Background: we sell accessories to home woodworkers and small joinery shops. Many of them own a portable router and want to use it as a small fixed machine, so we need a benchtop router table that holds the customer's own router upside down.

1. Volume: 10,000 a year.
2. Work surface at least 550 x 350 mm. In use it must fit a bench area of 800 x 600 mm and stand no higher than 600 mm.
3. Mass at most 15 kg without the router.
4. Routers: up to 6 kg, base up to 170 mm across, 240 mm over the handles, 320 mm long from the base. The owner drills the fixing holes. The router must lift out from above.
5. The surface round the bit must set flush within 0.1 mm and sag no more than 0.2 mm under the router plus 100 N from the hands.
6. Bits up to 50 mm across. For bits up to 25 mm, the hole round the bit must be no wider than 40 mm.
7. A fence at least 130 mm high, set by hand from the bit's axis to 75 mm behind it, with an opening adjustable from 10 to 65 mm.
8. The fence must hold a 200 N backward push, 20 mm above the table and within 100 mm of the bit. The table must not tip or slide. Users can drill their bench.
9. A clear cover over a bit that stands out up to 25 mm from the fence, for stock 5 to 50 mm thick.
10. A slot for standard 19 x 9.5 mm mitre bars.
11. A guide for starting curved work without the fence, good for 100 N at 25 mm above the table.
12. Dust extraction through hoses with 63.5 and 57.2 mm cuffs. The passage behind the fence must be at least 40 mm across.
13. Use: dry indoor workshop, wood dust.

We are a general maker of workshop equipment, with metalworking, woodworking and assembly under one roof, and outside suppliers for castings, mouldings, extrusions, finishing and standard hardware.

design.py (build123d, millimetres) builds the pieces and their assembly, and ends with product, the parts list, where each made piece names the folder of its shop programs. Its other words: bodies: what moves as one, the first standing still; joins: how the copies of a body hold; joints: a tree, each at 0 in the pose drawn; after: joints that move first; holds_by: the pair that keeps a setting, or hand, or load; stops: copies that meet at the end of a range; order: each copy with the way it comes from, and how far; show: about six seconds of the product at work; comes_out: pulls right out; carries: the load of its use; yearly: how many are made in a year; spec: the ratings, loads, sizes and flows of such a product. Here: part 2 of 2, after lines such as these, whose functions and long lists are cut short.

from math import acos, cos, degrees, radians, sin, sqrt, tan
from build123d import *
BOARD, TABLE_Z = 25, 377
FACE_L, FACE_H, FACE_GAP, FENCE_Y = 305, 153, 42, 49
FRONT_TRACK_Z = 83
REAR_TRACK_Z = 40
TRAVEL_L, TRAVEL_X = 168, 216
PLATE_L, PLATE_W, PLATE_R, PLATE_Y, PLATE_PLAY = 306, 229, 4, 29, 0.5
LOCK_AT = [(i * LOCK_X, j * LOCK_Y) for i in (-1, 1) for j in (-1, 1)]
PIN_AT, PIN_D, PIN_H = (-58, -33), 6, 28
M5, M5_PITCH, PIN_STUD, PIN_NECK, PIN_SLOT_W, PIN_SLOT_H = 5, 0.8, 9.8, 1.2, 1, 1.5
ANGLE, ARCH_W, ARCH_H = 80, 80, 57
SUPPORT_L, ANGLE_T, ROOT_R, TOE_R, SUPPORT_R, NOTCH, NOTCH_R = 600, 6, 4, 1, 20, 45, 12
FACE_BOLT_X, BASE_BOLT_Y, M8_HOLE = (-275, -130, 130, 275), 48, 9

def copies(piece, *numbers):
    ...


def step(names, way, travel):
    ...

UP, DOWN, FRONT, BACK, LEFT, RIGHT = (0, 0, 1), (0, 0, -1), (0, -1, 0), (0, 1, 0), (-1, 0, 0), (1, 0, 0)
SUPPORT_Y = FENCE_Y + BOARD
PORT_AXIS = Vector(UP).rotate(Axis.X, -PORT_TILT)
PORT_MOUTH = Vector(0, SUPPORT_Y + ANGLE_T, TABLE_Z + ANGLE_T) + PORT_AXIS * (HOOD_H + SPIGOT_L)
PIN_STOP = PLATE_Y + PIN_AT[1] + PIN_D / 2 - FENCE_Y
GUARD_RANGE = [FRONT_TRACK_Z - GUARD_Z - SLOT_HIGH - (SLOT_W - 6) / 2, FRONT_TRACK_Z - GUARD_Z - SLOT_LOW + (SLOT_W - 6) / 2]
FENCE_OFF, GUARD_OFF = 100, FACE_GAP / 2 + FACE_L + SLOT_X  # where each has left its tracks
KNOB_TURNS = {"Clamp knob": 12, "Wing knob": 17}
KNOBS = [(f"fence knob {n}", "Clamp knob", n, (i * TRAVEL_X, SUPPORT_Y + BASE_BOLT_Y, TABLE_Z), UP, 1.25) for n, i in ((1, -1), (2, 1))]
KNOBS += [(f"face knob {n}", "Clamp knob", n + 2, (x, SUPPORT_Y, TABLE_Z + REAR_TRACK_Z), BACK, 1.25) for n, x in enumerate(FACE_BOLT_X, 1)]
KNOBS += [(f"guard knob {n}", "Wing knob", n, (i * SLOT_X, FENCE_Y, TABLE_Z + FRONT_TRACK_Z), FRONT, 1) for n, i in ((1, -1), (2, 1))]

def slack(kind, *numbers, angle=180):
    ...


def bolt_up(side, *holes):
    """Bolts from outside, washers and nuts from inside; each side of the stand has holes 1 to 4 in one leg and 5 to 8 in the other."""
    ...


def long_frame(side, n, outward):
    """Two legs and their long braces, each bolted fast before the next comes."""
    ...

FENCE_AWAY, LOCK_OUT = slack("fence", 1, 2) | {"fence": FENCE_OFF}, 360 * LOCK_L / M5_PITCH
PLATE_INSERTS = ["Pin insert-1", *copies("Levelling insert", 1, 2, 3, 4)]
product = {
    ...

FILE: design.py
    "joints": [
        # With the starting pin unscrewed, the fence runs on forward to the ends of its tracks
        {"name": "fence", "type": "slide", "on": "table", "moves": "fence", "at": [0, SUPPORT_Y + BASE_BOLT_Y, TABLE_Z], "axis": BACK,
         "range": [PIN_STOP, FENCE_OFF], "comes_out": True,
         "after": slack("fence", 1, 2), "holds_by": ["Fence support-1", "Top-1"]},
        *[{"name": f"lock screw {n}", "type": "screw", "on": "table", "moves": f"lock screw {n}", "at": [x, PLATE_Y + y, TABLE_Z], "axis": UP,
           "pitch": M5_PITCH, "range": [0, LOCK_OUT], "comes_out": True, "after": FENCE_AWAY} for n, (x, y) in enumerate(LOCK_AT, 1)],
        # Lifted out by hand, with the fence off and the lock screws out
        {"name": "plate", "type": "slide", "on": "table", "moves": "plate", "at": [0, PLATE_Y, TABLE_Z], "axis": UP, "range": [0, BOARD],
         "comes_out": True, "after": FENCE_AWAY | {f"lock screw {n}": LOCK_OUT for n in range(1, 5)}, "holds_by": ["Lock screw-1", "Insert plate-1"]},
        {"name": "left face", "type": "slide", "on": "fence", "moves": "left face", "at": [FACE_BOLT_X[1], SUPPORT_Y, TABLE_Z + REAR_TRACK_Z],
         "axis": LEFT, "range": [-FACE_GAP, FACE_BOLT_X[-1] - FACE_GAP / 2], "comes_out": True,
         "after": slack("face", 1, 2) | slack("guard", 1), "holds_by": ["Fence face-1", "Fence support-1"]},
        {"name": "right face", "type": "slide", "on": "fence", "moves": "right face", "at": [FACE_BOLT_X[2], SUPPORT_Y, TABLE_Z + REAR_TRACK_Z],
         "axis": RIGHT, "range": [-FACE_GAP, FACE_BOLT_X[-1] - FACE_GAP / 2], "comes_out": True,
         "after": slack("face", 3, 4) | slack("guard", 2), "holds_by": ["Fence face-2", "Fence support-1"]},
        {"name": "guard along", "type": "slide", "on": "fence", "moves": "guard bolts", "at": [0, FENCE_Y, TABLE_Z + FRONT_TRACK_Z], "axis": RIGHT,
         "range": [-GUARD_OFF, GUARD_OFF], "comes_out": True, "after": slack("guard", 1, 2), "holds_by": ["Guard bolt-1", "Face track-1"]},
        {"name": "guard", "type": "slide", "on": "guard bolts", "moves": "guard", "at": [0, FENCE_Y, TABLE_Z + FRONT_TRACK_Z], "axis": UP,
         "range": GUARD_RANGE, "after": slack("guard", 1, 2), "holds_by": ["Guard-1", "Guard washer-1"]},
        *[{"name": name, "type": "screw", "on": "guard bolts" if piece == "Wing knob" else "fence", "moves": name, "at": at, "axis": way, "pitch": pitch,
           "range": [0, 360 * KNOB_TURNS[piece]], "comes_out": True}
          for name, piece, _, at, way, pitch in KNOBS],
    ],
    "stops": [
        {"joint": "fence", "at": PIN_STOP, "between": ["Fence face-1", "Starting pin-1"]},
        {"joint": "plate", "at": 0, "between": ["Levelling screw-1", "Magnet-1"]},
        {"joint": "left face", "at": -FACE_GAP, "between": ["Fence face-1", "Fence face-2"]},
        {"joint": "right face", "at": -FACE_GAP, "between": ["Fence face-2", "Fence face-1"]},
        *[{"joint": "guard", "at": end, "between": ["Guard-1", "Guard bolt-1"]} for end in GUARD_RANGE],
    ],
    "order": [
        {"put": ["Top-1"]},
        step(["Mitre track-1", *copies("Magnet", 1, 2, 3, 4)], UP, 30),
        step(copies("Travel track", 1, 2), BACK, TRAVEL_L + 10),
        step(copies("Track screw", *range(1, 12)), UP, 40),
        step([*copies("Threaded insert", 1, 2, 3, 4), *copies("Ledge insert", *range(1, 7))], DOWN, 30),
        {"group": "front frame", "steps": long_frame(2, 2, FRONT)},
        {"group": "stand", "steps": [
            *long_frame(0, 1, BACK),
            step(["Upper short brace-1"], FRONT, 80), *bolt_up(1, 5, 6),
            step(["Lower short brace-1"], FRONT, 80), *bolt_up(1, 7, 8),
            step(["Upper short brace-2"], FRONT, 80), *bolt_up(3, 1, 2),
            step(["Lower short brace-2"], FRONT, 80), *bolt_up(3, 3, 4),
            step(["@front frame"], FRONT, 80), *bolt_up(1, 1, 2, 3, 4), *bolt_up(3, 5, 6, 7, 8),
            step(copies("Foot", 1, 2, 3, 4), DOWN, 20)]},
        step(["@stand"], DOWN, 30),
        step(copies("Top washer", 1, 2, 3, 4), DOWN, 20),
        step(copies("Top bolt", 1, 2, 3, 4), DOWN, 25),
        {"group": "plate", "steps": [{"put": PLATE_INSERTS}, step(["Insert plate-1"], UP, 30)]},
        step(["@plate"], UP, 30),
        step([*copies("Levelling screw", 1, 2, 3, 4), "Outer ring-1", "Starting pin-1"], UP, 30),
        step(copies("Levelling screw", 5, 6), DOWN, 30),
        step([*copies("Lock screw", 1, 2, 3, 4), "Inner ring-1"], UP, 30),
        step(copies("Clamp bolt", 1, 2), BACK, 100),
        {"group": "support", "steps": [
            {"put": ["Fence support-1"]},
            step(["Dust port-1"], PORT_AXIS, 80),
            step(copies("Port screw", 1, 2), BACK, 30),
            step(["Hose adapter-1"], PORT_AXIS, 50),
            step(copies("Clamp bolt", 3, 4, 5, 6), FRONT, 40)]},
        step(["@support"], UP, 40),
        step(copies("Clamp washer", 1, 2), UP, 30),
        *[entry for n, way in ((1, LEFT), (2, RIGHT)) for entry in (
            {"group": f"face {n}", "steps": [
                {"put": [f"Fence face-{n}"]},
                step([f"Face track-{2 * n - 1}"], way, FACE_L + 10),
                step(copies("Track screw", *range(6 * n + 6, 6 * n + 9)), FRONT, 30),
                step([f"Face track-{2 * n}"], way, FACE_L + 10),
                step(copies("Track screw", *range(6 * n + 9, 6 * n + 12)), BACK, 30)]},
            step([f"@face {n}"], way, FACE_L),
            step([f"Guard bolt-{n}"], way, FACE_L))],
        step(copies("Clamp washer", 3, 4, 5, 6), BACK, 30),
        step(["Guard-1"], FRONT, 40),
        step(copies("Guard washer", 1, 2), FRONT, 30),
        *[entry for name, piece, n, _, way, _ in KNOBS for entry in (
            {"group": name, "steps": [{"put": [f"{piece} insert-{n}"]}, step([f"{piece}-{n}"], way, 30)]},
            step([f"@{name}"], way, 30))],
    ],
    "show": [
        {"move": slack("fence", 1, 2) | slack("face", 1, 2, 3, 4) | slack("guard", 1, 2), "seconds": 0.8},
        {"move": {"fence": 60, "guard": 35}, "seconds": 1.3},
        {"move": {"fence": -15}, "seconds": 1.3},
        {"move": {"left face": 15, "right face": 15}, "seconds": 0.7},
        {"move": {"left face": -8, "right face": -8, "guard": -8}, "seconds": 1.2},
        {"move": slack("fence", 1, 2, angle=0) | slack("face", 1, 2, 3, 4, angle=0) | slack("guard", 1, 2, angle=0), "seconds": 0.8},
    ],
    "carries": [{"on": ["Insert plate-1"], "newtons": 160}],  # a 6 kg router and the hands on the work
    "spec": {"size": [2 * FACE_L + FACE_GAP, None, TABLE_Z + FACE_H], "grams": 13000,
             "loads": [{"on": "Fence face-2", "newtons": 200, "way": BACK, "at": [100, FENCE_Y, TABLE_Z + 20]},
                       {"on": "Starting pin-1", "newtons": 100, "way": BACK, "at": [PIN_AT[0], PLATE_Y + PIN_AT[1], TABLE_Z + PIN_H]}],
             # From the support's arch, behind the gap between the faces, through the hood to the hose
             "flows": [{"of": "air", "in": [0, SUPPORT_Y + ANGLE_T, TABLE_Z + ARCH_H / 2], "out": list(PORT_MOUTH), "bore": 48}]},
}
